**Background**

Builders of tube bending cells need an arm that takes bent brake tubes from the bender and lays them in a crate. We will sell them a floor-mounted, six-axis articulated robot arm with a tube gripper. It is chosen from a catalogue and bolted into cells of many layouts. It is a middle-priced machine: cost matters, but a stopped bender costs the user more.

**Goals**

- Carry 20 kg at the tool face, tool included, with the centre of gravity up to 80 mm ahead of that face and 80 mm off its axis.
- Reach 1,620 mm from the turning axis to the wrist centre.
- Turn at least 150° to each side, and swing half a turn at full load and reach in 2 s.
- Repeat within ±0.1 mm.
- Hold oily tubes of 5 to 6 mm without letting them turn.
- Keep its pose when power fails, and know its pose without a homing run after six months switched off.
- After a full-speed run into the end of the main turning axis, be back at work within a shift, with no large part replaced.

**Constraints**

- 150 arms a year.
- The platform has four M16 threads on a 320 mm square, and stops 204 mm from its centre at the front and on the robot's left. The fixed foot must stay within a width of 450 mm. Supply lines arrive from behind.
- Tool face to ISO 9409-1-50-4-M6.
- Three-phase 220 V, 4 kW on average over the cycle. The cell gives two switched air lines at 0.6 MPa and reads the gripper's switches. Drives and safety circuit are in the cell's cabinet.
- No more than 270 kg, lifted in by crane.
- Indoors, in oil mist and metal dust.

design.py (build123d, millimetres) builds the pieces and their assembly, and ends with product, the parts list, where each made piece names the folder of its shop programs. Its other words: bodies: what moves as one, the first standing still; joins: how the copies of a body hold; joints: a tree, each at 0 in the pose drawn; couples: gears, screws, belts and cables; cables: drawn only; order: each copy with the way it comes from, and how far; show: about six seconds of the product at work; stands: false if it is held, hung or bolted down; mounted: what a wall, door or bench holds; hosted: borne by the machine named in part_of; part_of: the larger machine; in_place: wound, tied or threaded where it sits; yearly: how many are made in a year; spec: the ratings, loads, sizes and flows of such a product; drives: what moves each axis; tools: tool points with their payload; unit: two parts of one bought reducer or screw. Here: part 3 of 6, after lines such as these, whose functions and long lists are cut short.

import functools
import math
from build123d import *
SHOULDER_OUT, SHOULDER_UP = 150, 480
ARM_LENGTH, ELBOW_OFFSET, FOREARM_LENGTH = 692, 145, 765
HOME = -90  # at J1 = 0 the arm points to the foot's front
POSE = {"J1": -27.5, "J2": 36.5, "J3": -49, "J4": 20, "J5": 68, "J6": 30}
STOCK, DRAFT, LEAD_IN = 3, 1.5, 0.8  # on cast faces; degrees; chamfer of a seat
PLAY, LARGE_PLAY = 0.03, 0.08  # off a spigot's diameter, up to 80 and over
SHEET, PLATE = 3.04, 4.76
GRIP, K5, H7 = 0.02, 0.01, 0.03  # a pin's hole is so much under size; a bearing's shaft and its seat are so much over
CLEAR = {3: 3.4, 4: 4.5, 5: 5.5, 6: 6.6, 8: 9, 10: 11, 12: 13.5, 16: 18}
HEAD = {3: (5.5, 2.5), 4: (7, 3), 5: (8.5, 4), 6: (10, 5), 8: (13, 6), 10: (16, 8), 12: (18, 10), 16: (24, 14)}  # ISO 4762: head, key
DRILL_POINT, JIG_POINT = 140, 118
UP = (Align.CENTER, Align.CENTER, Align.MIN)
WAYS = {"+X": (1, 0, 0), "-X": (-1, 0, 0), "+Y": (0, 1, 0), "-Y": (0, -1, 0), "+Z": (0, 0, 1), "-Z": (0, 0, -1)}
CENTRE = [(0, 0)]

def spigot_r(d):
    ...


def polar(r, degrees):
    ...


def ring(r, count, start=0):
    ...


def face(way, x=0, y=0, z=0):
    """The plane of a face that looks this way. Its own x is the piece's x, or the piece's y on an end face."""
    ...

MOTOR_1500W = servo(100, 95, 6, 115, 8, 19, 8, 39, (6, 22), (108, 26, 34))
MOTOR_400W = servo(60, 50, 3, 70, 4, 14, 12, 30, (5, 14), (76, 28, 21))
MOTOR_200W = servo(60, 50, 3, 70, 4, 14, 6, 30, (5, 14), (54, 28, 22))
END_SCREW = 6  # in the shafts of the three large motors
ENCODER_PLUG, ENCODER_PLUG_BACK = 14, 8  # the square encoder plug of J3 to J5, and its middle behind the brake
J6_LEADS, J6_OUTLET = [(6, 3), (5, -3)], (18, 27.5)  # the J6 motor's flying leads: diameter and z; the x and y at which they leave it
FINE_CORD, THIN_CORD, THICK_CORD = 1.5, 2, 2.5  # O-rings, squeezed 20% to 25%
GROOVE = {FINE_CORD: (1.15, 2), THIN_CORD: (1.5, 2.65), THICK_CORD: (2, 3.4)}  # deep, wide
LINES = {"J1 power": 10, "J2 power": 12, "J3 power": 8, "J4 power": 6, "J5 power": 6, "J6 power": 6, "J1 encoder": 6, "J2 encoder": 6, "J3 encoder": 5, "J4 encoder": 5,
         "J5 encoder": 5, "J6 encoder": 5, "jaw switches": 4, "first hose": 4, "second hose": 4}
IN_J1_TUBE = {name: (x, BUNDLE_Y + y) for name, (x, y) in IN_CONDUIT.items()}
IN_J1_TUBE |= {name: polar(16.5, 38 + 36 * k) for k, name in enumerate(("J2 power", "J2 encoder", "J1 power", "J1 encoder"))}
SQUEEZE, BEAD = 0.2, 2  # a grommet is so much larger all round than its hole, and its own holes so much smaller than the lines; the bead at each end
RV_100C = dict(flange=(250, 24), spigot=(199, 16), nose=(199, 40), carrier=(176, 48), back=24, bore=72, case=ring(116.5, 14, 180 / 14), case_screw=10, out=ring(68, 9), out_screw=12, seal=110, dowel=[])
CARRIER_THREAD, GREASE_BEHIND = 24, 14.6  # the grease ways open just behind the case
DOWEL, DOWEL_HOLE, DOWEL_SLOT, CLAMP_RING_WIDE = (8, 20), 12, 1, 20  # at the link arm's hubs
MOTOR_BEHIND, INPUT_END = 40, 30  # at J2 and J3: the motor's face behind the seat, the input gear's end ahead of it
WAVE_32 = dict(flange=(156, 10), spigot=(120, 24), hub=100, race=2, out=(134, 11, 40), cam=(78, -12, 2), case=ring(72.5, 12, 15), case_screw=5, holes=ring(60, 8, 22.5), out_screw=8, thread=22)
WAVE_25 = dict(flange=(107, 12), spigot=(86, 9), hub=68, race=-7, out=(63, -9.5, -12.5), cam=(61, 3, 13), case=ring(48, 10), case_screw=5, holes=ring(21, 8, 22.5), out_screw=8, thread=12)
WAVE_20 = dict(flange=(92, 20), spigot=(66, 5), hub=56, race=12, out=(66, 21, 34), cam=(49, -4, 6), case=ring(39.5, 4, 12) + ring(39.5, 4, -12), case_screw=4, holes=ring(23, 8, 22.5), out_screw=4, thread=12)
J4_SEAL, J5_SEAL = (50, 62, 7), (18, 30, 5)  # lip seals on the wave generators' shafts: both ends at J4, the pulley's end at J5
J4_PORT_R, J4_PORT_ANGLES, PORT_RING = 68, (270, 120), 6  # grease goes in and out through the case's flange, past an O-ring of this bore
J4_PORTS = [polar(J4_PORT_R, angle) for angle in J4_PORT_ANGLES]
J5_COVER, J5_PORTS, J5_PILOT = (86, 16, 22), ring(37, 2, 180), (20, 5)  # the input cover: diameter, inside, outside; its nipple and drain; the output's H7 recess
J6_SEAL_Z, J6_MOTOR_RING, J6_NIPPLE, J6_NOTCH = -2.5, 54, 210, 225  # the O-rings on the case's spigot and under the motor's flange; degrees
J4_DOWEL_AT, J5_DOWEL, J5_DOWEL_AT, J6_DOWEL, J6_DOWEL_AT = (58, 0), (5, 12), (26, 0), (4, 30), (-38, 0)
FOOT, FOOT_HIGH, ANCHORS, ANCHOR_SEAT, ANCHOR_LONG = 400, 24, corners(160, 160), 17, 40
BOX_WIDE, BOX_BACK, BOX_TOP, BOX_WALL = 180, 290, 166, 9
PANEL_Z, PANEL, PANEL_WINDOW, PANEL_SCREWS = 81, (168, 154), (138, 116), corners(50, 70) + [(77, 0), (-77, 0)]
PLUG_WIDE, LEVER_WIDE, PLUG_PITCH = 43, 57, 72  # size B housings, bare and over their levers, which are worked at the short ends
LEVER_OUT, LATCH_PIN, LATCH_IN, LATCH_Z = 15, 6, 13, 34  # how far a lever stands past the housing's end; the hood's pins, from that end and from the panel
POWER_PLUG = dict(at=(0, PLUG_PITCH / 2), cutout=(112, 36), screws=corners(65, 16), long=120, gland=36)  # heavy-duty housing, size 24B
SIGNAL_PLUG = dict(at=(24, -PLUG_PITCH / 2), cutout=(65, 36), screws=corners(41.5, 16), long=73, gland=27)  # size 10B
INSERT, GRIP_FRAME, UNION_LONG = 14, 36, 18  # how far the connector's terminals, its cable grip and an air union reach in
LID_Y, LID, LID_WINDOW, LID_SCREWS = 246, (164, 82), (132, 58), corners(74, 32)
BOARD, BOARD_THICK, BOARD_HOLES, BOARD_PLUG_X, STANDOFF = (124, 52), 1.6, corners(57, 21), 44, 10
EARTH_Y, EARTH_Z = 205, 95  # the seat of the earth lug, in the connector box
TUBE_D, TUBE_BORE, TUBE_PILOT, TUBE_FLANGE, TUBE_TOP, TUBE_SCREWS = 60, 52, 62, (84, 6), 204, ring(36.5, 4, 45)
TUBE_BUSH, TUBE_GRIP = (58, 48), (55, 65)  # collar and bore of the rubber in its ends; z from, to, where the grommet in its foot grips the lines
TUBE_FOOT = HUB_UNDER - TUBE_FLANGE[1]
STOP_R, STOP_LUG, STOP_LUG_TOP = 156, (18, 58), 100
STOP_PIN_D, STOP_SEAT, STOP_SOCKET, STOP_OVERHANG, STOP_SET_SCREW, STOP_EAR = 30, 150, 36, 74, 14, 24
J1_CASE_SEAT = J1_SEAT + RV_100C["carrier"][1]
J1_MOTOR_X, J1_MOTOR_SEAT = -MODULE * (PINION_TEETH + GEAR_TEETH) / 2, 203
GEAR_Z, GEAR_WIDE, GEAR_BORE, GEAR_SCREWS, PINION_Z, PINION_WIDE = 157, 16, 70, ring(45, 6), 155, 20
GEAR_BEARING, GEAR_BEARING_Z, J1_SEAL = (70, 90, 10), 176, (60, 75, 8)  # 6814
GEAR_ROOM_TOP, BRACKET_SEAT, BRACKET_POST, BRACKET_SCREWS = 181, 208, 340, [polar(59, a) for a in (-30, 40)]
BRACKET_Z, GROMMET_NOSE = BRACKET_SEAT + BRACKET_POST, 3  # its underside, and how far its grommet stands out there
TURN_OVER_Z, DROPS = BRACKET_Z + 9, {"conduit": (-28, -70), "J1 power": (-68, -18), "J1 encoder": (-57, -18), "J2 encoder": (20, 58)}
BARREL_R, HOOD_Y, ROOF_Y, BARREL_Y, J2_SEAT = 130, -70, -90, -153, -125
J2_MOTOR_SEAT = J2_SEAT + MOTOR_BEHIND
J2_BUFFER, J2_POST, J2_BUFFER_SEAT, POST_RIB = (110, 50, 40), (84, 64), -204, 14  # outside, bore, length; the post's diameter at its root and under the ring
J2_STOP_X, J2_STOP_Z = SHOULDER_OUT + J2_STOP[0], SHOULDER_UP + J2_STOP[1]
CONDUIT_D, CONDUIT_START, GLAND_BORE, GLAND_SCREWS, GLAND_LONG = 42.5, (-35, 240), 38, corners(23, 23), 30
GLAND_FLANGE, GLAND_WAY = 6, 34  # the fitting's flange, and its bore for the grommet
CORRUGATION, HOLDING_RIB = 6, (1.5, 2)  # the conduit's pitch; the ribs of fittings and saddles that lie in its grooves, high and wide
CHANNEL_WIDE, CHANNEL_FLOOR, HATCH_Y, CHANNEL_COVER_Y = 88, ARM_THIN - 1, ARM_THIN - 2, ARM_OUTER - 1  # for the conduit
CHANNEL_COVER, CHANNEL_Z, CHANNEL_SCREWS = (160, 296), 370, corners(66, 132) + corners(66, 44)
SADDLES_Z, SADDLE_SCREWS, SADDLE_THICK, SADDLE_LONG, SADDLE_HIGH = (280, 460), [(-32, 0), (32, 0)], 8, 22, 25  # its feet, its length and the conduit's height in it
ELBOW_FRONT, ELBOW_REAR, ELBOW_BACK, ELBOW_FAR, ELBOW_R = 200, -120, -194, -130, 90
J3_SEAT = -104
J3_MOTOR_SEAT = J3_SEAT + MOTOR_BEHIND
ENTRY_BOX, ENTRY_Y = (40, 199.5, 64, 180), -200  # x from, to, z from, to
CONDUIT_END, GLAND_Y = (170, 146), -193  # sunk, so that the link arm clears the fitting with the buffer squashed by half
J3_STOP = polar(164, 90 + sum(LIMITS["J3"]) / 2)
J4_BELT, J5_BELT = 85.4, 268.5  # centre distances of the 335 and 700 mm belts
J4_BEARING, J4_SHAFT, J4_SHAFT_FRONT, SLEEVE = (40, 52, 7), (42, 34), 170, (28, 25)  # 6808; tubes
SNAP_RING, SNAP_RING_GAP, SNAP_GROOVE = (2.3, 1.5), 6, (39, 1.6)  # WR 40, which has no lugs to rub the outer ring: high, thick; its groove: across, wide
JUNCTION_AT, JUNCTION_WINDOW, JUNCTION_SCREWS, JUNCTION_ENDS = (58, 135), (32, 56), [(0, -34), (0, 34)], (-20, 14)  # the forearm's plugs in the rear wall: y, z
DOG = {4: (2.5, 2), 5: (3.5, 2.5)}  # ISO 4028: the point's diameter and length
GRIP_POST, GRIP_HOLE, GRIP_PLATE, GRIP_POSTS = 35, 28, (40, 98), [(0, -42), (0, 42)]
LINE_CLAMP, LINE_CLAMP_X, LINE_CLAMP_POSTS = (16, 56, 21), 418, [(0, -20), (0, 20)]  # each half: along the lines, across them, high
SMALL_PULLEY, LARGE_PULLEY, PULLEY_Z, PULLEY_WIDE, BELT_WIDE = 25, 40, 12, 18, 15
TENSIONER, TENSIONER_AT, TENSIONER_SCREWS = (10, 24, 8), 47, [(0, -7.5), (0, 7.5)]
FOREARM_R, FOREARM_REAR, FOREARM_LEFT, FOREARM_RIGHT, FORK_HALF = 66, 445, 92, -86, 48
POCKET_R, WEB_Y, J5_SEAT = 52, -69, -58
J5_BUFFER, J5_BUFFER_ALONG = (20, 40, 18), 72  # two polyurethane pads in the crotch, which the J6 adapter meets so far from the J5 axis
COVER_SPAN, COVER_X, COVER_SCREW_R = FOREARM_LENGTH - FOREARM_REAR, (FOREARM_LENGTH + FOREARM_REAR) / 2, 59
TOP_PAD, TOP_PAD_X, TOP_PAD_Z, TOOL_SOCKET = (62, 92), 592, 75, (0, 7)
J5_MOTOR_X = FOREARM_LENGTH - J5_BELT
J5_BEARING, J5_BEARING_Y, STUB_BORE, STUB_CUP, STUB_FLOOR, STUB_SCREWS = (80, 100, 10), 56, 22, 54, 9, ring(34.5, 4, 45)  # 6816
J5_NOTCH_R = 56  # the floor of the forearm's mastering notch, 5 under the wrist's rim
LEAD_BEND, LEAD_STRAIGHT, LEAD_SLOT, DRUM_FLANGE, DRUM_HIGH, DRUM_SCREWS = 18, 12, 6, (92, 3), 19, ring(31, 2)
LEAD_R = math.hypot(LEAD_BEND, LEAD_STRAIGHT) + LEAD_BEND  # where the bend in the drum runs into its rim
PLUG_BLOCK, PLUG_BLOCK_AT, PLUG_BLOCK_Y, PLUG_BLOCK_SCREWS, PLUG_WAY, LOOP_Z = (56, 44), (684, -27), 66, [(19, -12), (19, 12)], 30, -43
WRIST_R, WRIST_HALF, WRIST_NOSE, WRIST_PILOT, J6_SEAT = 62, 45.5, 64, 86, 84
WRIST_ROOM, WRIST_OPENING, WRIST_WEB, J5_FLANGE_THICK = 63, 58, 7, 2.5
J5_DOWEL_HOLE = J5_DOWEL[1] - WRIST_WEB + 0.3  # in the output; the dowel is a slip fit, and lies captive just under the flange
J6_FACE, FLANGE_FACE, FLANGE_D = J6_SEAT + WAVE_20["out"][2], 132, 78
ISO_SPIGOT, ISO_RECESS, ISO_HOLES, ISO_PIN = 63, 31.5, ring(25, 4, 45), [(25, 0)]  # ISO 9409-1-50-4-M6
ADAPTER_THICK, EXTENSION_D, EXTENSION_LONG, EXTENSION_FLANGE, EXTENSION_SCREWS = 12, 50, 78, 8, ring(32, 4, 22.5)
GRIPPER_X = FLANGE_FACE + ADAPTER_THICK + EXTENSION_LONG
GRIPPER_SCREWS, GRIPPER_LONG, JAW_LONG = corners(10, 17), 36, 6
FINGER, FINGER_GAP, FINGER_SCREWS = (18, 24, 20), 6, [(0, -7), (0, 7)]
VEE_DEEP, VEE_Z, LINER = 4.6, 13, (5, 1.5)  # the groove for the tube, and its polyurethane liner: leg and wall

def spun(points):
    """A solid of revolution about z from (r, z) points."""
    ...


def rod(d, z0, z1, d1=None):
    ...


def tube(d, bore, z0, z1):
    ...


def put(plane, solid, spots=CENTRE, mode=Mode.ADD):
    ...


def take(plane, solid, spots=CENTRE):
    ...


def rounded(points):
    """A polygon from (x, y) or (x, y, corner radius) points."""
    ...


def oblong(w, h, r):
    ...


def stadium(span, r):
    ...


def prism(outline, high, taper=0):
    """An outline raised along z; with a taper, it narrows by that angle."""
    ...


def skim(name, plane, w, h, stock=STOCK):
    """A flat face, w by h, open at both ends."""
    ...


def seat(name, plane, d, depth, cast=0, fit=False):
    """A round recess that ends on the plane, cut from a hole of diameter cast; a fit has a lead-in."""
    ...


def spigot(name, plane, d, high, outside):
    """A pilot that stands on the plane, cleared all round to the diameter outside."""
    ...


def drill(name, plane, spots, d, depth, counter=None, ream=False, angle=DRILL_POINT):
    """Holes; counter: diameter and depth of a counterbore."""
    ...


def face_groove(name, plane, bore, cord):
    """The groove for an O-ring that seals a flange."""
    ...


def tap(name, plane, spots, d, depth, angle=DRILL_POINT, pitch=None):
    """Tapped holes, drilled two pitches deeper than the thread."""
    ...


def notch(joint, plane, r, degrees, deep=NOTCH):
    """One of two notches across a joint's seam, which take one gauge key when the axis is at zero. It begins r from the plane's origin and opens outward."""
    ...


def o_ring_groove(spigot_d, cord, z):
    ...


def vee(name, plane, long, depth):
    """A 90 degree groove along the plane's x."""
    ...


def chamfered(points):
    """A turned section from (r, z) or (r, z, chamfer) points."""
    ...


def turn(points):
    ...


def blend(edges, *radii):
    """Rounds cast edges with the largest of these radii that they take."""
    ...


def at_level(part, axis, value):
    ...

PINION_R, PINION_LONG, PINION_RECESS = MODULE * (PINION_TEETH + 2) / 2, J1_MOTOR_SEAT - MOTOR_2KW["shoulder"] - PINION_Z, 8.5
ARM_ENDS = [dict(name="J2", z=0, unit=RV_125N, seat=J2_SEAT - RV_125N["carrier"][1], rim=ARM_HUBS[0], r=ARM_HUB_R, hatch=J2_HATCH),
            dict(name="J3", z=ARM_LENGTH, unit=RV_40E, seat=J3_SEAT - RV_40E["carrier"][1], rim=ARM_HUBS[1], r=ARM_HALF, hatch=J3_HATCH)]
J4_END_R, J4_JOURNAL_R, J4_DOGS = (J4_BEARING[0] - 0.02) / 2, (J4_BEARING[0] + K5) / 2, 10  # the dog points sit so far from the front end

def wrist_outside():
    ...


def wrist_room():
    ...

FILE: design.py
def wrist_casting():
    return wrist_outside().cut(wrist_room())


def make_wrist_body():
    with BuildPart() as wrist:
        add(wrist_casting())
        right = face("-Y", y=-WRIST_HALF)
        skim("right side", right, 130, 130)
        seat("J5 pilot", right.offset(-WRIST_WEB - 1), J5_PILOT[0], WRIST_WEB + 1, fit=True)
        drill("J5 output screws", right, WAVE_25["holes"], CLEAR[8], WRIST_WEB + 0.5)
        drill("J5 dowel", right, [J5_DOWEL_AT], J5_DOWEL[0] + GRIP, WRIST_WEB + 1, ream=True)
        left = face("+Y", y=WRIST_HALF - 3)
        skim("left side", face("+Y", y=WRIST_HALF), 130, 130)
        seat("stub axle seat", left, J5_BEARING[0] - 2, 3, fit=True)
        inside = WRIST_ROOM / 2 - STOCK
        seat("opening", face("+Y", y=inside), WRIST_OPENING, left.origin.Y - inside)
        seat("seat of the clamp flange", face("+Y", y=WRIST_WEB - WRIST_HALF), WRIST_OPENING, WRIST_HALF - WRIST_WEB - inside)
        tap("stub axle screws", left, STUB_SCREWS, 4, 12.5)
        notch("J5", face("+Y", y=WRIST_HALF), J5_NOTCH_R - 1, -90)
        nose = face("+X", WRIST_NOSE)
        skim("nose", nose, 100, 100)
        spigot("J6 adapter pilot", nose.offset(-3), 2 * spigot_r(WRIST_PILOT), 3, 126)
        tap("J6 screws", nose, WAVE_20["case"], 4, 12)
        drill("J6 dowel", nose, [J6_DOWEL_AT], J6_DOWEL[0] + GRIP, 7, ream=True)
    return wrist.part


J5_SPIGOT_R, J5_SPIGOT_LONG = spigot_r(J5_PILOT[0]), WRIST_WEB + J5_PILOT[1] - 1
J5_CLAMP_FLANGE = [(0, -J5_SPIGOT_LONG), (J5_SPIGOT_R, -J5_SPIGOT_LONG, LEAD_IN), (J5_SPIGOT_R, 0), (WRIST_OPENING / 2 - 0.5, 0, 0.4), (WRIST_OPENING / 2 - 0.5, J5_FLANGE_THICK, 0.4), (0, J5_FLANGE_THICK)]


def make_j5_clamp_flange():
    with BuildPart() as flange:
        turn(J5_CLAMP_FLANGE)
        drill("J5 output screws", face("+Z", z=J5_FLANGE_THICK), WAVE_25["holes"], CLEAR[8], J5_FLANGE_THICK + 0.5)
    return flange.part


STUB_LONG = J5_BEARING_Y + J5_BEARING[2] - WRIST_HALF + 3
STUB_PILOT_R, STUB_JOURNAL_R = (J5_BEARING[0] - 2 - 0.2) / 2, (J5_BEARING[0] + K5) / 2  # the pilot has play, so the axle lines up with the reducer before it is screwed down
STUB_AXLE = [(STUB_BORE / 2, 0, 1), (STUB_PILOT_R, 0, 0.6), (STUB_PILOT_R, 8), (STUB_JOURNAL_R, 8, 0.6), (STUB_JOURNAL_R, STUB_LONG),
             (J5_BEARING[0] / 2 + 2.5, STUB_LONG, 0.4), (J5_BEARING[0] / 2 + 2.5, STUB_LONG + 4, 0.5), (STUB_CUP / 2, STUB_LONG + 4, 0.5), (STUB_CUP / 2, STUB_FLOOR), (STUB_BORE / 2, STUB_FLOOR, 1)]
STUB_SCREW_SEAT = STUB_LONG - 2.5


def make_stub_axle():
    with BuildPart() as stub:
        turn(STUB_AXLE)
        drill("screws", face("+Z", z=STUB_LONG + 4), STUB_SCREWS, CLEAR[4], STUB_LONG + 4.5, (7.5, STUB_LONG + 4 - STUB_SCREW_SEAT))
        tap("drum screws", face("+Z", z=STUB_LONG + 4), DRUM_SCREWS, 3, 8)
    return stub.part


def make_cable_drum():
    """The leads rise through its middle, turn into a slot that grips them, and come out along its rim."""
    half, centre, exit_angle = LEAD_SLOT / 2, Vector(LEAD_BEND, LEAD_STRAIGHT), math.degrees(math.atan2(LEAD_STRAIGHT, LEAD_BEND))
    at = lambda r, degrees: centre + Vector(polar(LEAD_BEND + r, degrees))
    with BuildPart() as drum:
        put(Plane.XY, rod(DRUM_FLANGE[0], 0, DRUM_FLANGE[1]))
        put(Plane.XY, rod(2 * (LEAD_R - half) - 0.2, 0, DRUM_HIGH))
        with BuildSketch(Plane.XY.offset(DRUM_FLANGE[1])) as slot:
            with BuildLine():
                ThreePointArc(at(-half, 180), at(-half, 110), at(-half, exit_angle))
                Polyline(at(-half, exit_angle), at(30, exit_angle), at(30, 110), at(half, 110))
                ThreePointArc(at(half, 110), at(half, 145), at(half, 180))
                Polyline(at(half, 180), (-half, 0), (half, 0), at(-half, 180))
            make_face()
        extrude(slot.sketch, DRUM_HIGH, dir=WAYS["+Z"], mode=Mode.SUBTRACT)
        take(Plane.XY, rod(STUB_BORE + 2, 0, DRUM_HIGH))
        take(Plane.XY, rod(CLEAR[3], 0, DRUM_HIGH), DRUM_SCREWS)
        take(Plane.XY, rod(6.5, DRUM_HIGH - 9, DRUM_HIGH), DRUM_SCREWS)
    return drum.part


ADAPTER_LONG, ADAPTER_R, J6_SET_SCREW = J6_SEAT - WRIST_NOSE, WAVE_20["flange"][0] / 2, 9.5
J6_ADAPTER = [(WRIST_PILOT / 2, -2.5, 0.5), (ADAPTER_R, -2.5, 0.5), (ADAPTER_R, ADAPTER_LONG, 0.5), (33, ADAPTER_LONG, 0.6), (33, ADAPTER_LONG - 5.5), (20, ADAPTER_LONG - 5.5, 0.5),
              (20, 4, 0.5), (25, 4), (25, 0, 0.6), (WRIST_PILOT / 2, 0)]
GREASE_J6 = Plane((*polar(ADAPTER_R, J6_NIPPLE), J6_SET_SCREW), WAYS["+Z"], (*polar(1, J6_NIPPLE), 0))


def make_j6_adapter():
    with BuildPart() as adapter:
        turn(J6_ADAPTER)
        drill("J6 screws", face("-Z"), WAVE_20["case"], CLEAR[4], ADAPTER_LONG + 0.5)
        tap("motor screws", face("-Z"), MOTOR_200W["holes"], 4, 10)
        drill("J6 dowel", face("-Z"), [J6_DOWEL_AT], J6_DOWEL[0] - GRIP, ADAPTER_LONG + 1, ream=True)
        face_groove("groove for the motor's O-ring", face("-Z"), J6_MOTOR_RING, FINE_CORD)
        tap("J6 grease nipple", GREASE_J6, CENTRE, 6, 8, JIG_POINT)
        drill("J6 grease way", GREASE_J6, CENTRE, 4, ADAPTER_R - 19, angle=JIG_POINT)
        side = face("+Y", 0, ADAPTER_R, J6_SET_SCREW)  # a key reaches the wave generator's set screw through this hole, which is also the vent
        tap("plug", side, CENTRE, 5, 7, JIG_POINT)
        drill("way to the set screw", side, CENTRE, 4.2, ADAPTER_R - 19, angle=JIG_POINT)
    return adapter.part


FLANGE_THICK, FLANGE_SKIRT, FLANGE_BORE = FLANGE_FACE - J6_FACE, 12, WAVE_20["out"][0]
TOOL_FLANGE = [(FLANGE_BORE / 2, -FLANGE_SKIRT, 0.6), (FLANGE_D / 2, -FLANGE_SKIRT, 0.5), (FLANGE_D / 2, FLANGE_THICK - 6, 0.5), ((ISO_SPIGOT - 0.02) / 2, FLANGE_THICK - 6), ((ISO_SPIGOT - 0.02) / 2, FLANGE_THICK, 0.6),
               (ISO_RECESS / 2, FLANGE_THICK, 0.6), (ISO_RECESS / 2, FLANGE_THICK - 6), (10, FLANGE_THICK - 6, 0.5), (10, 0, 0.5), (FLANGE_BORE / 2, 0)]


def make_tool_flange():
    with BuildPart() as flange:  # ISO 9409-1-50-4-M6
        turn(TOOL_FLANGE)
        top = face("+Z", z=FLANGE_THICK)
        drill("J6 output screws", top, WAVE_20["holes"], CLEAR[4], FLANGE_THICK + 0.5, (7.5, 5))
        tap("tool screws", top, ISO_HOLES, 6, FLANGE_THICK + 2)
        drill("pin hole", top, ISO_PIN, 6.02, FLANGE_THICK + 1, ream=True)
        notch("J6", face("-Z", z=-FLANGE_SKIRT), FLANGE_BORE / 2 - 1, -J6_NOTCH)
    return flange.part


GRIPPER_ADAPTER = [(10, -4, 0.5), (spigot_r(ISO_RECESS), -4, 0.6), (spigot_r(ISO_RECESS), 0), (FLANGE_D / 2, 0, 0.5), (FLANGE_D / 2, ADAPTER_THICK, 0.5), (10, ADAPTER_THICK, 0.6)]
EXTENSION = [(7, -3, 0.5), (spigot_r(20), -3, 0.6), (spigot_r(20), 0), (FLANGE_D / 2, 0, 0.5), (FLANGE_D / 2, EXTENSION_FLANGE, 0.5), (EXTENSION_D / 2, EXTENSION_FLANGE),
             (EXTENSION_D / 2, EXTENSION_LONG, 0.5), (8, EXTENSION_LONG, 0.6), (8, EXTENSION_LONG - 4), (7, EXTENSION_LONG - 4)]


def make_gripper_adapter():
    with BuildPart() as adapter:
        turn(GRIPPER_ADAPTER)
        top = face("+Z", z=ADAPTER_THICK)
        drill("flange screws", top, ISO_HOLES, CLEAR[6], ADAPTER_THICK + 0.5, (11, 6.5))
        drill("pin hole", top, ISO_PIN, 6 - GRIP, ADAPTER_THICK + 1, ream=True)
        tap("extension screws", top, EXTENSION_SCREWS, 5, ADAPTER_THICK + 2)
    return adapter.part


def make_gripper_extension():
    with BuildPart() as extension:
        turn(EXTENSION)
        drill("adapter screws", face("-Z"), [(x, -y) for x, y in EXTENSION_SCREWS], CLEAR[5], EXTENSION_FLANGE + 0.5)
        tap("gripper screws", face("+Z", z=EXTENSION_LONG), GRIPPER_SCREWS, 4, 12)
    return extension.part


def make_finger():
    thick, wide, long = FINGER
    with BuildPart() as finger:  # grips on its -x side
        Box(thick, wide, long, align=UP)
        drill("jaw screws", face("+Z", z=long), FINGER_SCREWS, CLEAR[3], long + 0.5, (6, long - 7))
        vee("groove for the liner", face("-X", -thick / 2, 0, VEE_Z), wide, VEE_DEEP)
    return finger.part


def make_finger_liner():
    leg, wall = LINER
    with BuildPart() as liner:  # keeps an oily tube from turning in the jaws
        put(face("+Z", z=-FINGER[1] / 2), prism(rounded([(0, 0), (leg, 0), (leg, wall), (wall, wall), (wall, leg), (0, leg)]), FINGER[1]))
    return liner.part


# ---- Bought parts, drawn to their outside sizes
@functools.cache
def cap_screw(d, length):
    head, key = HEAD[d]
    with BuildPart() as screw:
        turn([(0, -length), (d / 2, -length), (d / 2, 0), (head / 2, 0), (head / 2, d, d / 10), (0, d)])
        hex_socket(key, d, d / 2)
    return screw.part


@functools.cache
def low_head_screw(length):
    """DIN 7984, M8."""
    d, head, high, key = 8, 13, 5, 5
    with BuildPart() as screw:
        turn([(0, -length), (d / 2, -length), (d / 2, 0), (head / 2, 0), (head / 2, high, d / 10), (0, high)])
        hex_socket(key, high, 3.8)
    return screw.part


def hex_socket(key, top, deep):
    take(face("+Z", z=top - deep), prism(rounded(ring(key / math.sqrt(3), 6)), deep))


@functools.cache
def button_screw(d, length):
    head, high, key = {3: (5.7, 1.65, 2), 4: (7.6, 2.2, 2.5), 5: (9.5, 2.75, 3)}[d]
    with BuildPart() as screw:
        turn([(0, -length), (d / 2, -length), (d / 2, 0), (head / 2, 0), (head / 2, high / 4), (head / 2.6, high * 0.75), (head / 4, high), (0, high)])
        hex_socket(key, high, high * 0.6)
    return screw.part


@functools.cache
def set_screw(d, length):
    with BuildPart() as screw:
        put(Plane.XY, rod(d, -length, 0))
        hex_socket(d / 2, 0, d / 2)
    return screw.part


def dog_screw(d, length):
    tip, long = DOG[d]
    return set_screw(d, length - long).fuse(rod(tip, -length, long - length))


def hexagon(across, z0, z1):
    return prism(rounded(ring(across / math.sqrt(3), 6, 30)), z1 - z0).moved(Pos(0, 0, z0))


def hex_spacer(across, bore, long):
    return hexagon(across, 0, long).cut(rod(bore, 0, long))


def bracket_post():
    return hexagon(13, 0, BRACKET_POST).fuse(rod(8, -12, 0)).cut(rod(8, BRACKET_POST - 14, BRACKET_POST))


def grip_post():
    return hexagon(8, 0, GRIP_POST).fuse(rod(5, -8, 0)).cut(rod(5, GRIP_POST - 10, GRIP_POST))


def o_ring(bore, cord):
    return Solid.make_torus((bore + cord) / 2, cord / 2)


def spigot_ring(spigot_d, cord):
    return o_ring(spigot_d - 2 * GROOVE[cord][0], cord)


def bearing_ring(sizes, outer):
    bore, outside, wide = sizes
    mid, rib = (bore + outside) / 4, (outside - bore) / 16
    gap = 0.02 if outer else 0
    race = [(mid - rib + gap, 0), (mid - rib + gap, wide / 3 - gap), (mid + rib + gap, wide / 3 - gap), (mid + rib + gap, 2 * wide / 3 + gap), (mid - rib + gap, 2 * wide / 3 + gap), (mid - rib + gap, wide)]
    edge = outside / 2 if outer else bore / 2
    return spun(chamfered([(edge, 0, 0.5), *race, (edge, wide, 0.5)]))


def snap_ring():
    (high, thick), bore = SNAP_RING, SNAP_GROOVE[0]
    with BuildPart() as clip:  # as it sits, sprung open on its groove's floor
        with BuildSketch():
            Circle(bore / 2 + high)
            Circle(bore / 2, mode=Mode.SUBTRACT)
            Rectangle(bore, SNAP_RING_GAP, align=(Align.MIN, Align.CENTER), mode=Mode.SUBTRACT)
        extrude(amount=thick)
    return clip.part


def lip_seal(bore, outside, wide):
    lip, rim = bore / 2 - 0.5, outside / 2 + 0.1  # as sold: tight on the shaft and in the seat
    return spun([(lip + 2, wide), (rim, wide), (rim, 0), (rim - 2, 0), (rim - 2, wide - 2), (lip + 3.5, wide - 2), (lip + 2.5, 1), (lip, 1), (lip, 2.5)])


def end_bush(bore, collar, inner):
    """Rubber, in a tube that ends on z = 0."""
    return spun(chamfered([(inner / 2, -2, 0.8), (collar / 2, -2), (collar / 2, 0), (bore / 2 + 0.2, 0), (bore / 2 + 0.2, 10, 0.4), (inner / 2, 10)]))


def line_holes(places, z0, z1):
    for name, place in places.items():
        take(Plane.XY, rod(LINES[name] - SQUEEZE, z0, z1), [place])


def line_grommet(hole, thick, places):
    """Slit to each hole. Squeezed into a wall so thick, it grips each line by itself."""
    r = hole / 2 + SQUEEZE
    with BuildPart() as grommet:
        turn([(0, -BEAD), (r + 0.8, -BEAD, 1), (r + 0.8, 0), (r, 0), (r, thick), (r + 0.8, thick), (r + 0.8, thick + BEAD, 1), (0, thick + BEAD)])
        line_holes(places, -BEAD, thick + BEAD)
    return grommet.part


def line_clamp_half():
    """The lines run along x, in the plane where the two halves meet."""
    long, wide, high = LINE_CLAMP
    with BuildPart() as half:
        put(Plane.XY, prism(oblong(long, wide, 3), high))
        take(face("+X"), rod(GRIP_HOLE, -long, long))
        take(Plane.XY, rod(CLEAR[5], 0, high), LINE_CLAMP_POSTS)
    return half.part


def harness_grommet():
    """Slit to each hole. Squeezed into the bracket, it grips the cables, so that they twist in the straight run under it and not at the motors' plugs."""
    r = TUBE_BORE / 2 + SQUEEZE
    with BuildPart() as grommet:
        turn([(0, -GROMMET_NOSE), (r - 0.5, -GROMMET_NOSE), (r + 0.8, -0.8), (r + 0.8, 0), (r, 0), (r, SHEET), (r + 4, SHEET), (r + 4, SHEET + 5, 1), (0, SHEET + 5)])
        line_holes(IN_J1_TUBE, -GROMMET_NOSE, SHEET + 5)
    return grommet.part


def tube_grommet():
    """Slit to each hole. Squeezed into the cable tube's foot up to its collar, it grips the cables, so that J1 doesn't work their bends under the deck."""
    (collar, inner), r = TUBE_BUSH, TUBE_BORE / 2 + SQUEEZE
    low, high = (z - TUBE_FOOT for z in TUBE_GRIP)
    with BuildPart() as grommet:
        turn([(0, low), (inner / 2, low), (inner / 2, -BEAD, 0.8), (collar / 2, -BEAD), (collar / 2, 0), (r, 0), (r, high, 1), (0, high)])
        line_holes(IN_J1_TUBE, low, high)
    return grommet.part


def axle_grommet():
    """Slit to each hole. Squeezed into the stub axle, it grips the J6 leads and keeps them off the steel."""
    with BuildPart() as grommet:
        turn([(0, 0), (STUB_BORE / 2 + SQUEEZE, 0, 0.8), (STUB_BORE / 2 + SQUEEZE, 10), (0, 10)])
        for d, z in J6_LEADS:
            take(Plane.XY, rod(d, 0, 10), [(0, -z)])
    return grommet.part


def plug_block():
    """A holder with the sockets of the harness's two J6 cables, and the keyed plugs of the motor's leads in them."""
    long, wide = PLUG_BLOCK
    with BuildPart() as block:
        put(Plane.XY, prism(oblong(long, wide, 5), 3))
        put(Plane.XY, prism(oblong(long - 20, wide, 5), 22), [(-10, 0)])
        take(Plane.XY, rod(CLEAR[4], 0, 3), PLUG_BLOCK_SCREWS)
    return block.part


def earth_lug():
    return tube(12, 6.4, 0, 1).fuse(prism(oblong(14, 6, 1), 1).moved(Pos(-11, 0)), rod(5.6, 16, 26).moved(face("-X", z=2.8).location))


def junction():
    """A bulkhead frame with a plug for each of the forearm's cables and hoses, and their mates."""
    with BuildPart() as frame:
        put(Plane.XY, prism(oblong(JUNCTION_WINDOW[0] + 6, 80, 5), 3))
        put(face("+Z", z=JUNCTION_ENDS[0]), prism(oblong(JUNCTION_WINDOW[0] - 3, JUNCTION_WINDOW[1] - 3, 6), JUNCTION_ENDS[1] - JUNCTION_ENDS[0]))
        take(Plane.XY, rod(CLEAR[4], 0, 3), JUNCTION_SCREWS)
    return frame.part


def brake_outline(motor, gap=0):
    f = motor["flange"]
    with BuildSketch() as outline:
        Circle(0.42 * f + gap)
        with PolarLocations(0.42 * f, 4, 45):
            Circle(0.08 * f + gap)
        fillet(outline.vertices().filter_by(lambda v: abs(math.hypot(v.X, v.Y) - 0.42 * f - gap) < 0.01 and min(abs(v.X), abs(v.Y)) > 1), 0.03 * f)
    return outline.face()


def motor_stator(motor, plug=0):
    """Flange face on z = 0, shaft toward +z; plug: how far the power plug stands out on the +x side."""
    f, long, shaft = motor["flange"], motor["stator"], motor["shaft"]
    with BuildPart() as stator:
        put(face("-Z"), prism(oblong(f, f, f / 8), long))
        reach = math.hypot(*motor["holes"][0]) - HEAD[motor["screw"]][0] / 2 - 1.5
        with Locations((0, 0, -motor["plate"])), PolarLocations(reach + 20, 4, 45):
            Box(40, f, long, align=(Align.CENTER, Align.CENTER, Align.MAX), mode=Mode.SUBTRACT)
        turn([(0, 0), (spigot_r(motor["spigot"]), 0), (spigot_r(motor["spigot"]), motor["pilot"], 0.5), (0, motor["pilot"])])
        take(Plane.XY, rod(CLEAR[motor["screw"]], -motor["plate"], 0), motor["holes"])
        take(Plane.XY, rod(shaft + 4.06, -long, 10))
        take(Plane.XY, rod(0.58 * f + 1, 6 - long, -motor["plate"] - 2))
        if f >= 100:
            o_ring_groove(motor["spigot"], THIN_CORD, 3)
        if plug:
            put(face("+X", f / 2, 0, 26 - long), prism(oblong(0.3 * f, 0.3 * f, 3), min(plug, 14)))
            if plug > 14:
                put(face("+X", f / 2, 0, 26 - long), spun([(0, 14), (17, 14), (17, plug * 0.45), (19, plug * 0.45), (19, plug * 0.7), (14, plug * 0.75), (13, plug), (0, plug)]))
        if motor is MOTOR_200W:  # its power and encoder leads are moulded in, and leave rearward from one recess within its square
            take(face("-Z", J6_OUTLET[1], 0, J6_OUTLET[0] - WRIST_NOSE), prism(oblong(8, 14, 1), long))
    return stator.part


def motor_rotor(motor):
    f, long, shaft, (key, key_long) = motor["flange"], motor["stator"], motor["shaft"], motor["key"]
    tail = -long - motor["brake"] - 4
    with BuildPart() as rotor:
        turn([(0, tail), (f / 12, tail), (f / 12, -long), (shaft / 2 + 2, -long), (shaft / 2 + 2, 6.1 - long), (0.29 * f, 6.1 - long), (0.29 * f, -motor["plate"] - 2.1), (shaft / 2 + 2, -motor["plate"] - 2.1),
              (shaft / 2 + 2, motor["shoulder"]), (shaft / 2 - 0.005, motor["shoulder"]), (shaft / 2 - 0.005, motor["reach"], 0.6), (0, motor["reach"])])
        add(shaft_key(motor), mode=Mode.SUBTRACT)
        if f >= 100:
            take(Plane.XY, rod(END_SCREW, motor["reach"] - 20, motor["reach"]))
    return rotor.part


def shaft_key(motor):
    """DIN 6885 A, where it lies on the +x side of the motor's shaft."""
    key, long = motor["key"]
    return prism(stadium(long - key, key / 2), key).moved(Plane((motor["shaft"] / 2 - 0.6 * key, 0, (motor["shoulder"] + motor["reach"]) / 2), (0, 0, 1), (1, 0, 0)).location)


def motor_brake(motor):
    with BuildPart() as brake:
        put(face("-Z", z=-motor["stator"]), prism(brake_outline(motor), motor["brake"]))
        take(Plane.XY, rod(motor["flange"] / 6 + 0.4, -300, 0))
    return brake.part


def motor_encoder(motor, plug=0):
    """plug: how far its plug stands out on the +x side."""
    f, top = motor["flange"], -motor["stator"] - motor["brake"]
    end = top - motor["encoder"]
    with BuildPart() as encoder:
        turn([(0, top - 5), (f / 12 + 1, top - 5), (f / 12 + 1, top), (0.37 * f, top), (0.36 * f, end, 0.03 * f), (0, end)])
        if motor is MOTOR_1500W:  # its lobed housing shows through the elbow's side cover
            put(face("-Z", z=top), prism(brake_outline(motor), motor["encoder"] - 10).cut(rod(0.7 * f, 0, motor["encoder"])))
        if f > 100:
            put(face("+X", 0.33 * f, 0, (top + end) / 2), spun([(0, 0), (11, 0), (11, plug * 0.7), (8, plug * 0.75), (7, plug), (0, plug)]))
        elif plug:
            put(face("+X", 0.33 * f, 0, top - ENCODER_PLUG_BACK), prism(oblong(ENCODER_PLUG, ENCODER_PLUG, 2), plug))
    return encoder.part


def cycloidal_case(unit):
    (flange, thick), (pilot, deep), (nose, long), r = unit["flange"], unit["spigot"], unit["nose"], unit["carrier"][0] / 2 + 0.025
    with BuildPart() as case:
        turn([(r, -deep), (spigot_r(pilot), -deep, 1), (spigot_r(pilot), 0), (flange / 2, 0), (flange / 2, thick, 1), (nose / 2, thick), (nose / 2, long, 1), (r, long),
              (r, thick), (r - 6, thick), (r - 6, 0), (r, 0)])
        o_ring_groove(pilot, THICK_CORD, -6)
        take(Plane.XY, rod(CLEAR[unit["case_screw"]], 0, thick), unit["case"])
    return case.part


def dowel_slot(x, y, top):
    """A radial slot: the pilot centres, and the dowel only clocks."""
    take(Plane((x, y, top - DOWEL_HOLE), (x, y, 0), WAYS["+Z"]), prism(stadium(DOWEL_SLOT, (DOWEL[0] + GRIP) / 2), DOWEL_HOLE))


def cycloidal_carrier(unit):
    (d, long), thick, r = unit["carrier"], unit["flange"][1], spigot_r(unit["carrier"][0])
    with BuildPart() as carrier:
        turn([(unit["bore"] / 2, -unit["back"]), (r, -unit["back"], 1), (r, -0.05), (r - 6, -0.05), (r - 6, thick + 0.05), (r, thick + 0.05), (r, long, 1), (unit["bore"] / 2, long)])
        take(Plane.XY, rod(unit["out_screw"], long - CARRIER_THREAD, long), unit["out"])
        (deep, wide), mean = GROOVE[THICK_CORD], unit["seal"] + THICK_CORD  # a face seal keeps the grease from the screws
        take(Plane.XY, tube(mean + wide, mean - wide, long - deep, long))
        for x, y in unit["dowel"]:
            dowel_slot(x, y, long)
        for z in (-unit["back"], long - 2):
            take(Plane.XY, rod(unit["seal"] - 4, z, z + 2))
        take(Plane.XY, rod(6, -unit["back"], long), ring((unit["bore"] + unit["seal"] - 4) / 4, 3))
    return carrier.part


def keyed_bore(motor, z0, z1):
    key = motor["key"][0]
    take(Plane.XY, rod(motor["shaft"], z0, z1))
    take(Plane.XY, Solid.make_box(motor["shaft"] / 2 + 0.4 * key + 0.3, key, z1 - z0, Plane((0, -key / 2, z0))))


def cycloidal_input(unit, motor):
    start = motor["shoulder"] - MOTOR_BEHIND
    with BuildPart() as gear:
        put(Plane.XY, tube(unit["bore"] - 0.2, CLEAR[END_SCREW], start, INPUT_END))
        keyed_bore(motor, start, motor["reach"] - MOTOR_BEHIND + 1)
    return gear.part


def hollow_input():
    """The 100C's input sleeve, on the column's axis: a flange for the centre gear and a journal for its bearing."""
    r, top = RV_100C["bore"] / 2 - 0.05, GEAR_BEARING_Z + GEAR_BEARING[2]
    with BuildPart() as sleeve:
        turn([(32, 110), (r, 110), (r, GEAR_Z - 8.5), (52, GEAR_Z - 8.5), (52, GEAR_Z), (GEAR_BORE / 2 - 0.01, GEAR_Z), (GEAR_BORE / 2 - 0.01, GEAR_BEARING_Z - 1),
              ((GEAR_BORE + K5) / 2, GEAR_BEARING_Z), ((GEAR_BORE + K5) / 2, top, 0.6), (32, top)])
        take(Plane.XY, rod(5, GEAR_Z - 8.5, GEAR_Z), GEAR_SCREWS)
    return sleeve.part


def race(unit, r, play=0):
    low, high = unit["race"] - play, unit["race"] + 6 + play
    return [(r, low), (r - 2, low), (r - 2, high), (r, high)]


def wave_case(unit):
    (flange, thick), (pilot, deep), r = unit["flange"], unit["spigot"], unit["hub"] / 2 + 0.05
    turn([(r, -deep), (spigot_r(pilot), -deep, 0.6), (spigot_r(pilot), 0), (flange / 2, 0), (flange / 2, thick, 0.6), (r, thick), *race(unit, r)[::-1]])
    take(Plane.XY, rod(CLEAR[unit["case_screw"]], 0, thick), unit["case"])


def thread_ends(unit):
    """The output's tapped holes are blind, and end short of the gears."""
    _, root, end = unit["out"]
    return end, end - math.copysign(unit["thread"], end - root)


def wave_output(unit, lip, floor, *middle):
    """The output with the flexspline's cup, open at z = lip; middle: its section along the axis, from the face to the cup's floor."""
    (d, root, end), r, cup = unit["out"], (unit["hub"] - PLAY) / 2, unit["cam"][0] / 2 + 0.05
    bearing = race(unit, r, 0.05)[::1 if end > lip else -1]
    turn([(cup, lip), (r, lip), *bearing, (r, root), (spigot_r(d), root), (spigot_r(d), end, 0.6), *middle, (cup, floor)])
    take(Plane.XY, rod(unit["out_screw"], *sorted(thread_ends(unit))), unit["holes"])


def wave_cam(unit):
    d, z0, z1 = unit["cam"]
    put(Plane.XY, rod(d, z0, z1))
    take(Plane.XY, rod(4, z0, z1), ring(d / 2 - 5, 3))


J4_SOCKET = J4_SHAFT_FRONT - ELBOW_FRONT  # the floor of the socket for the J4 shaft, in the unit's z
J4_REAR_SEAL, J4_FRONT_SEAL, J5_SEAL_SEAT = J4_SEAL[2] - WAVE_32["spigot"][1], WAVE_32["out"][2] - J4_SEAL[2] - 0.5, J5_COVER[2] - J5_SEAL[2]


def j4_case():
    back, room, way_r = -WAVE_32["spigot"][1], J4_REAR_SEAL + 2, (WAVE_32["hub"] + WAVE_32["spigot"][0]) / 4
    with BuildPart() as case:
        wave_case(WAVE_32)
        put(Plane.XY, tube(2 * way_r, J4_SEAL[0] + 2, back, room))
        take(Plane.XY, rod(J4_SEAL[1], back, J4_REAR_SEAL))
        take(Plane.XY, rod(2 * way_r + 4, room, WAVE_32["cam"][1]))
        take(Plane.XY, rod(4, 0, 7), J4_PORTS)
        for angle in J4_PORT_ANGLES:
            take(Plane((0, 0, 4), WAYS["+Z"], (*polar(1, angle), 0)), rod(3, way_r, J4_PORT_R))
            take(Plane.XY, rod(3.5, room, 7), [polar(way_r, angle)])
    return case.part


def j4_output():
    end, seal_r, bore, floor = WAVE_32["out"][2], J4_SEAL[1] / 2, J4_SEAL[0] / 2 + 1, 14
    with BuildPart() as output:
        wave_output(WAVE_32, WAVE_32["cam"][1], floor, (seal_r, end, 0.5), (seal_r, J4_FRONT_SEAL), (bore, J4_FRONT_SEAL), (bore, floor))
        dowel_slot(*J4_DOWEL_AT, end)
    return output.part


def j4_wave_generator():
    start, end = J4_SOCKET - 20, WAVE_32["out"][2] - 2
    with BuildPart() as generator:
        turn([(0, start), (J4_SEAL[0] / 2, start, 1), (J4_SEAL[0] / 2, end, 1), (0, end)])
        wave_cam(WAVE_32)
        take(Plane.XY, rod(J4_SHAFT[1], start, end))
        take(Plane.XY, rod(J4_BEARING[0], start, J4_SOCKET))
        for way in ("+X", "+Y"):
            take(face(way, z=J4_SOCKET - J4_DOGS), rod(5, 15, 30))
    return generator.part


J5_INPUT = dict(shaft=14, key=(5, 14), shoulder=J5_SEAT - WEB_Y + PULLEY_Z, reach=J5_SEAT - WEB_Y + PULLEY_Z + PULLEY_WIDE)
J5_HUB, J5_NOSE = (18, 10), (6, -6)


def j5_case():
    (d, inside, top), thick, room = J5_COVER, WAVE_25["flange"][1], WAVE_25["cam"][2]
    r, shaft = WAVE_25["hub"] / 2 + 0.05, J5_SEAL[0] / 2 + 0.05
    with BuildPart() as case:
        wave_case(WAVE_25)
        turn([(r, thick), (d / 2, thick), (d / 2, top, 0.6), (J5_SEAL[1] / 2, top, 0.5), (J5_SEAL[1] / 2, J5_SEAL_SEAT), (shaft, J5_SEAL_SEAT), (shaft, J5_HUB[1]), J5_HUB,
              (J5_HUB[0], inside), (d / 2 - 4, inside), (d / 2 - 4, room), (r, room)])
        for thread, port in zip((6, 8), J5_PORTS):
            take(Plane.XY, rod(thread, room, top), [port])
    return case.part

def j5_output():
    end, (pilot, deep), (nose_r, nose_z), floor = WAVE_25["out"][2], J5_PILOT, J5_NOSE, WAVE_25["cam"][1] - 1
    with BuildPart() as output:
        wave_output(WAVE_25, WAVE_25["cam"][2], floor, (pilot / 2, end, 0.5), (pilot / 2, end + deep), (0, end + deep), (0, nose_z - 0.1), (nose_r + 0.05, nose_z - 0.1), (nose_r + 0.05, floor))
        take(Plane.XY, rod(J5_DOWEL[0] + GRIP, end, end + J5_DOWEL_HOLE), [J5_DOWEL_AT])
    return output.part


def j5_wave_generator():
    """With its input shaft."""
    r, shoulder, reach = J5_SEAL[0] / 2, J5_INPUT["shoulder"], J5_INPUT["reach"]
    with BuildPart() as generator:
        wave_cam(WAVE_25)
        take(Plane.XY, rod(2 * J5_HUB[0] + 1, J5_HUB[1] - 0.1, shoulder))
        turn([(0, J5_NOSE[1]), J5_NOSE, (J5_NOSE[0], WAVE_25["cam"][1]), (r, WAVE_25["cam"][1]), (r, shoulder, 0.6), (6.995, shoulder), (6.995, reach, 0.6), (0, reach)])
        add(shaft_key(J5_INPUT), mode=Mode.SUBTRACT)
    return generator.part


def j6_case():
    thick = WAVE_20["flange"][1]
    with BuildPart() as case:
        wave_case(WAVE_20)
        take(Plane.XY, rod(7.5, thick - 5, thick), WAVE_20["case"])
        o_ring_groove(WAVE_20["spigot"][0], THIN_CORD, J6_SEAL_Z)
        take(Plane.XY, rod(J6_DOWEL[0] + GRIP, 0, 7), [J6_DOWEL_AT])
        notch("J6", face("+Z", z=thick), FLANGE_BORE / 2, J6_NOTCH)
    return case.part


def j6_output():
    end, floor = WAVE_20["out"][2], 19
    with BuildPart() as output:  # the old grease leaves by a plug in its middle
        wave_output(WAVE_20, WAVE_20["cam"][1], floor, (4, end), (4, end - 10), (2, end - 10), (2, floor))
    return output.part


def j6_wave_generator():
    start, end = (MOTOR_200W[place] - ADAPTER_LONG for place in ("shoulder", "reach"))
    with BuildPart() as generator:
        put(Plane.XY, rod(28, start, end + 3))
        wave_cam(WAVE_20)
        keyed_bore(MOTOR_200W, start, end + 1)
        take(face("+Y", z=J6_SET_SCREW - ADAPTER_LONG), rod(4, 0, 15))
    return generator.part


def pulley_r(teeth):
    return teeth * 5 / (2 * math.pi) - 0.57  # 5M: the pitch line lies 0.57 over the tips


def pulley(teeth, bore):
    r, rim = pulley_r(teeth), (PULLEY_WIDE - BELT_WIDE) / 2 - 0.3
    with BuildPart() as wheel:
        put(Plane.XY, rod(2 * r, 0, PULLEY_WIDE))
        take(Plane.XY, rod(3, 0, PULLEY_WIDE), ring(r - 0.6, teeth))
        if teeth == SMALL_PULLEY:  # the large one has no flanges, so a slack belt slips over it
            for z in (0, PULLEY_WIDE - rim):
                put(Plane.XY, rod(2 * r + 5, z, z + rim))
        if bore == MOTOR_400W["shaft"]:
            keyed_bore(MOTOR_400W, 0, PULLEY_WIDE)
        else:
            take(Plane.XY, rod(bore, 0, PULLEY_WIDE))
        take(face("+Y", z=PULLEY_WIDE / 2), rod(4, 0, r + 1))
    return wheel.part


def belt(centres):
    """Round the small pulley at the origin and the large one at x = centres."""
    # Only its back is drawn, without the teeth that lie in the pulleys' grooves
    def loop(lift):
        a, b = pulley_r(SMALL_PULLEY) + lift, pulley_r(LARGE_PULLEY) + lift
        angle = math.degrees(math.acos((a - b) / centres))
        (ax, ay), (bx, by) = polar(a, angle), polar(b, angle)
        return Wire([Edge.make_three_point_arc((ax, ay), (-a, 0), (ax, -ay)), Edge.make_line((ax, -ay), (centres + bx, -by)),
                     Edge.make_three_point_arc((centres + bx, -by), (centres + b, 0), (centres + bx, by)), Edge.make_line((centres + bx, by), (ax, ay))])
    return prism(Face(loop(1.7), [loop(0)]), BELT_WIDE).moved(Pos(0, 0, (PULLEY_WIDE - BELT_WIDE) / 2))


def buffer(sizes):
    """A polyurethane ring."""
    d, bore, long = sizes
    return spun(chamfered([(bore / 2, 0), (d / 2, 0, 1), (d / 2, long, 1), (bore / 2, long)]))


def buffer_pad():
    return prism(oblong(*J5_BUFFER[:2], 2), J5_BUFFER[2])


def conduit_bore(z0, z1):
    """A bore that closes on the conduit, with three ribs that lie in its grooves."""
    (high, wide), r = HOLDING_RIB, CONDUIT_D / 2
    ribs = [(r - inward, (z0 + z1) / 2 + k * CORRUGATION + side * wide / 2) for k in (-1, 0, 1) for inward, side in ((0, -1), (high, -1), (high, 1), (0, 1))]
    return spun([(0, z0), (r + 1.5, z0), (r, z0 + 3), *ribs, (r, z1 - 3), (r + 1.5, z1), (0, z1)])


def conduit_gland():
    # Its two halves snap together round the conduit and the grommet, and are drawn as one
    with BuildPart() as gland:
        put(Plane.XY, prism(oblong(60, 60, 6), GLAND_FLANGE))
        turn([(0, GLAND_FLANGE), (25, GLAND_FLANGE), (25, 14), (27, 14), (27, GLAND_LONG, 2), (0, GLAND_LONG)])
        take(Plane.XY, conduit_bore(GLAND_FLANGE, GLAND_LONG))
        take(Plane.XY, rod(GLAND_WAY, 0, GLAND_FLANGE))
        take(Plane.XY, rod(CLEAR[5], 0, GLAND_FLANGE), GLAND_SCREWS)
    return gland.part


def conduit_saddle():
    # Its cap is hinged and latched to its foot, and they are drawn as one
    r, half = SADDLE_HIGH + 1, SADDLE_LONG / 2
    with BuildPart() as saddle:
        put(face("+Y", z=SADDLE_HIGH), rod(2 * r, -half, half))
        split(bisect_by=Plane.XY.offset(SADDLE_HIGH))
        Box(2 * r, SADDLE_LONG, SADDLE_HIGH, align=UP)
        put(Plane.XY, prism(oblong(80, SADDLE_LONG, 4), SADDLE_THICK))
        take(face("+Y", z=SADDLE_HIGH), conduit_bore(-half, half))
        take(Plane.XY, rod(CLEAR[5], 0, SADDLE_THICK), SADDLE_SCREWS)
    return saddle.part


def push_in_union(high):
    """Threaded into z = 0; a 4 mm hose is pushed into each end."""
    with BuildPart() as fitting:
        put(Plane.XY, rod(12, -UNION_LONG, 0))
        put(Plane.XY, hexagon(14, 0, 7))
        turn([(0, 7), (5, 7), (5, high - 4), (4, high - 4), (4, high - 2), (5.5, high - 2), (5.5, high), (0, high)])
        take(Plane.XY, rod(4.2, -UNION_LONG, high))
    return fitting.part


def tool_socket():
    with BuildPart() as socket:
        put(Plane.XY, rod(12, -10, 0))
        put(Plane.XY, hexagon(17, 0, 5))
        turn([(0, 5), (7, 5), (7, 18), (7.5, 18), (7.5, 30, 1), (0, 30)])
    return socket.part


def grease_nipple():
    with BuildPart() as nipple:
        put(Plane.XY, rod(6, -6, 0))
        put(Plane.XY, hexagon(7, 0, 4))
        turn([(0, 4), (2.3, 4), (2.3, 8), (3.2, 9.5), (2.2, 12), (0, 12)])
    return nipple.part


def flush_nipple():
    """DIN 3405, for a needle nozzle."""
    return rod(6, -6, 0).fuse(hexagon(7, 0, 3)).cut(rod(2, 1.5, 3, 5))


def locking_lever(plug):
    """The lever at the housing's +x end, shut over the hood's pins."""
    end, across = plug["long"] / 2, face("-Y", y=LEVER_WIDE / 2)
    pivot, tip = end - LATCH_IN, end + LEVER_OUT
    with BuildPart() as lever:
        put(across, prism(rounded([(pivot - 7, 8, 5), (pivot + 7, 8, 5), (tip, LATCH_Z - 8, 2), (tip, LATCH_Z + 6, 2), (pivot - 7, LATCH_Z + 6, 5)]), LEVER_WIDE))
        take(Plane.XY, prism(oblong(2 * tip - 8, LEVER_WIDE - 8, 2), 2 * LATCH_Z))
        take(across, rod(LATCH_PIN + 0.1, 0, LEVER_WIDE), [(pivot, LATCH_Z)])
        put(across, rod(8, 0, LEVER_WIDE), [(pivot, 15)])
    return lever.part


def base_connector(plug):
    """Heavy-duty bulkhead housing, with its two levers, its insert and the frame that grips the cables behind it."""
    (long, wide), lever = plug["cutout"], locking_lever(plug)
    with BuildPart() as housing:
        put(Plane.XY, prism(oblong(plug["long"] + 20, PLUG_WIDE, 4), 5))
        put(Plane.XY, prism(oblong(plug["long"], PLUG_WIDE, 4), 28))
        put(face("-Z"), prism(oblong(long - 2, wide - 2, 3), GRIP_FRAME))
        take(face("-Z", z=-INSERT), prism(oblong(long - 8, 16, 3), GRIP_FRAME))
        take(face("-Z", z=-INSERT), prism(oblong(long - 8, 60, 3), GRIP_FRAME - INSERT - 8))
        take(Plane.XY, rod(CLEAR[4], 0, 5), plug["screws"])
        add([lever, lever.rotate(Axis.Z, 180)])
    return housing.part


def base_plug(plug):
    with BuildPart() as hood:
        put(face("+Z", z=28), prism(oblong(plug["long"], PLUG_WIDE, 6), 70, 2))
        blend(at_level(hood, 2, 98), 3)
        put(face("+Z", z=98), hexagon(plug["gland"], 0, 14))
        put(face("+Y", z=LATCH_Z), rod(LATCH_PIN, -LEVER_WIDE / 2, LEVER_WIDE / 2), ring(plug["long"] / 2 - LATCH_IN, 2))
    return hood.part


def gripper_body():
    with BuildPart() as body:  # the jaws slide along x in a T-slot
        turn([(0, -3), (spigot_r(16), -3, 0.5), (spigot_r(16), 0), (30, 0), (30, 6, 0.5), (0, 6)])
        put(face("+Z", z=6), prism(oblong(50, 25, 2), GRIPPER_LONG - 6))
        take(Plane.XY, rod(CLEAR[4], 0, 6), GRIPPER_SCREWS)
        take(face("+Z", z=GRIPPER_LONG - 9), prism(oblong(48.2, 16.1, 0.4), 4.1))
        take(face("+Z", z=GRIPPER_LONG - 5), prism(oblong(48.2, 10.1, 0.4), 5))
        for x in (-18, 18):  # the two air ports
            put(face("+Y", x, 12.5, 16), rod(8, 0, 12))
        put(face("-Y", 0, -12.5, 11), spun([(0, 0), (4, 0), (4, 18), (2, 18), (2, 22), (3.5, 22), (3.5, 26), (0, 26)]))  # the throttle and its knob
    return body.part


def gripper_jaw():
    """The +x jaw, with the rack that passes its mate's."""
    x = FINGER_GAP / 2 + FINGER[0] / 2
    with BuildPart() as jaw:
        put(face("+Z", x + 3, 0, GRIPPER_LONG - 8.95), prism(oblong(FINGER[0] - 6, 16, 0.5), 4))
        put(face("+Z", 4, 3, GRIPPER_LONG - 8.95), prism(oblong(12, 5, 0.5), 3.9))
        put(face("+Z", x, 0, GRIPPER_LONG - 5), prism(oblong(FINGER[0], 10, 0.5), 5.1))
        put(face("+Z", x, 0, GRIPPER_LONG + 0.1), prism(oblong(FINGER[0], FINGER[1], 0.5), JAW_LONG - 0.1))
        take(face("+Z", x, 0, GRIPPER_LONG), rod(3, 0, JAW_LONG), FINGER_SCREWS)
    return jaw.part


BASE = Pos(0, 0, ANCHOR_LONG - ANCHOR_SEAT)  # on the cell's platform, which the anchor bolts reach into
COLUMN = BASE * Rot(0, 0, HOME + POSE["J1"])
ARM = COLUMN * Pos(SHOULDER_OUT, 0, SHOULDER_UP) * Rot(0, POSE["J2"], 0)
ELBOW = ARM * Pos(0, 0, ARM_LENGTH) * Rot(0, POSE["J3"], 0)
FOREARM = ELBOW * Pos(0, 0, ELBOW_OFFSET) * Rot(POSE["J4"], 0, 0)
WRIST = FOREARM * Pos(FOREARM_LENGTH, 0, 0) * Rot(0, POSE["J5"], 0)
FLANGE = WRIST * Rot(POSE["J6"], 0, 0)
LINKS = {"base": BASE, "column": COLUMN, "link arm": ARM, "elbow": ELBOW, "forearm": FOREARM, "wrist": WRIST, "flange": FLANGE}


def on(link, way, x=0, y=0, z=0):
    return link * face(way, x, y, z).location


def up(z):
    return Pos(0, 0, z)


def turned(degrees):
    return Rot(0, 0, degrees)


def behind(z):
    """Looking back from the far side of something z thick."""
    return up(-z) * Rot(180, 0, 0)


def pattern(mount, spots):
    return [mount * Pos(x, y) for x, y in spots]


def radial(way, z, r):
    """Where a set screw's top lies, r from the axis."""
    return face(way, z=z).location * up(r)


def in_groove(cord):
    """An O-ring on the floor of a groove in the face z = 0."""
    return up(cord / 2 - GROOVE[cord][0])


def in_face_groove(unit):
    return up(unit["carrier"][1]) * in_groove(THICK_CORD)


def spot(link, *xyz):
    return list((link * Pos(*xyz)).position)


def heading(link, *xyz):
    return list(((link * Pos(*xyz)).position - link.position).normalized())


def turn_over(place, drop):
    """A half circle from a place in the harness grommet to where it comes down beside the bracket."""
    start, end = Vector(*place, TURN_OVER_Z), Vector(*drop, TURN_OVER_Z)
    top = (start + end) / 2 + Vector(0, 0, (end - start).length / 2)
    return [("column", start, RISING), ("column", top, (end - start).normalized()), ("column", end, FALLING)]


def sections(way):
    """At each (body, place, direction) of a bundle's way, the plane of its section in that link's frame; the bundle doesn't twist from one to the next."""
    across, planes = Vector(heading(COLUMN, 1, 0, 0)), []
    for body, at, direction in way:
        along = Vector(heading(LINKS[body], *direction))
        across = (across - along * across.dot(along)).normalized()
        planes.append((body, Plane(at, heading(LINKS[body].inverse(), *across), direction)))
    return planes


EARTH_MOUNT, JUNCTION_MOUNT = on(BASE, "+Y", 0, EARTH_Y, EARTH_Z), on(ELBOW, "-X", ELBOW_REAR, *JUNCTION_AT)
PANEL_MOUNT, LID_MOUNT = on(BASE, "+Y", 0, BOX_BACK, PANEL_Z), on(BASE, "+Z", 0, LID_Y, BOX_TOP)
POWER_MOUNT, SIGNAL_MOUNT = (PANEL_MOUNT * Pos(*plug["at"], PLATE) for plug in (POWER_PLUG, SIGNAL_PLUG))
BOARD_MOUNT = LID_MOUNT * behind(STANDOFF)
J1_CASE, J1_MOTOR = on(COLUMN, "-Z", z=J1_CASE_SEAT), on(COLUMN, "-Z", J1_MOTOR_X, 0, J1_MOTOR_SEAT)
J1_WASHER = on(COLUMN, "-Z", J1_MOTOR_X, 0, PINION_Z + PINION_RECESS)
J2_CASE, J2_MOTOR = on(COLUMN, "-Y", SHOULDER_OUT, J2_SEAT, SHOULDER_UP), on(COLUMN, "-Y", SHOULDER_OUT, J2_MOTOR_SEAT, SHOULDER_UP) * turned(90)
J3_CASE, J3_MOTOR = on(ELBOW, "-Y", y=J3_SEAT), on(ELBOW, "-Y", y=J3_MOTOR_SEAT)
J4_CASE, J4_STAGE = on(ELBOW, "+X", ELBOW_FRONT, 0, ELBOW_OFFSET), on(ELBOW, "-X", ELBOW_REAR, -J4_BELT, ELBOW_OFFSET)
J5_CASE, J5_STAGE = on(FOREARM, "-Y", FOREARM_LENGTH, J5_SEAT), on(FOREARM, "-Y", J5_MOTOR_X, WEB_Y)
J6_CASE, J6_MOTOR = on(WRIST, "+X", J6_SEAT), on(WRIST, "+X", WRIST_NOSE)
J4_PULLEY, J5_PULLEY = J4_STAGE * Pos(J4_BELT, 0, PULLEY_Z), J5_STAGE * Pos(J5_BELT, 0, PULLEY_Z)
J2_HUB, J3_HUB = (on(ARM, "-Y", 0, end["seat"], end["z"]) for end in ARM_ENDS)
STOPS = [on(COLUMN, "-Z", STOP_R, 0, STOP_SEAT), on(COLUMN, "-Y", J2_STOP_X, J2_BUFFER_SEAT, J2_STOP_Z), on(ELBOW, "-Y", J3_STOP[0], ENTRY_Y, J3_STOP[1])]
GLANDS = [on(COLUMN, "-Y", CONDUIT_START[0], BARREL_Y, CONDUIT_START[1]), on(ELBOW, "-Y", CONDUIT_END[0], GLAND_Y, CONDUIT_END[1])]
J2_COVER, J3_COVER = on(ARM, "-Y", y=HATCH_Y), on(ARM, "-Y", 0, HATCH_Y, ARM_LENGTH)
SADDLES, CHANNEL_MOUNT = [on(ARM, "-Y", 0, HATCH_Y, z) for z in SADDLES_Z], on(ARM, "-Y", 0, CHANNEL_COVER_Y, CHANNEL_Z)
TENSIONER_MOUNT = J5_STAGE * Pos(TENSIONER_AT, 0)
JACK = TENSIONER_MOUNT * face("+X", z=TENSIONER[2] / 2).location
LEFT_COVER, RIGHT_COVER, PAD_MOUNT = on(FOREARM, "+Y", COVER_X, FOREARM_LEFT), on(FOREARM, "-Y", COVER_X, FOREARM_RIGHT), on(FOREARM, "+Z", TOP_PAD_X, 0, TOP_PAD_Z)
STUB_MOUNT, TOOL_MOUNT, GRIPPER_MOUNT = on(WRIST, "+Y", y=WRIST_HALF - 3), on(FLANGE, "+X", FLANGE_FACE), on(FLANGE, "+X", GRIPPER_X)
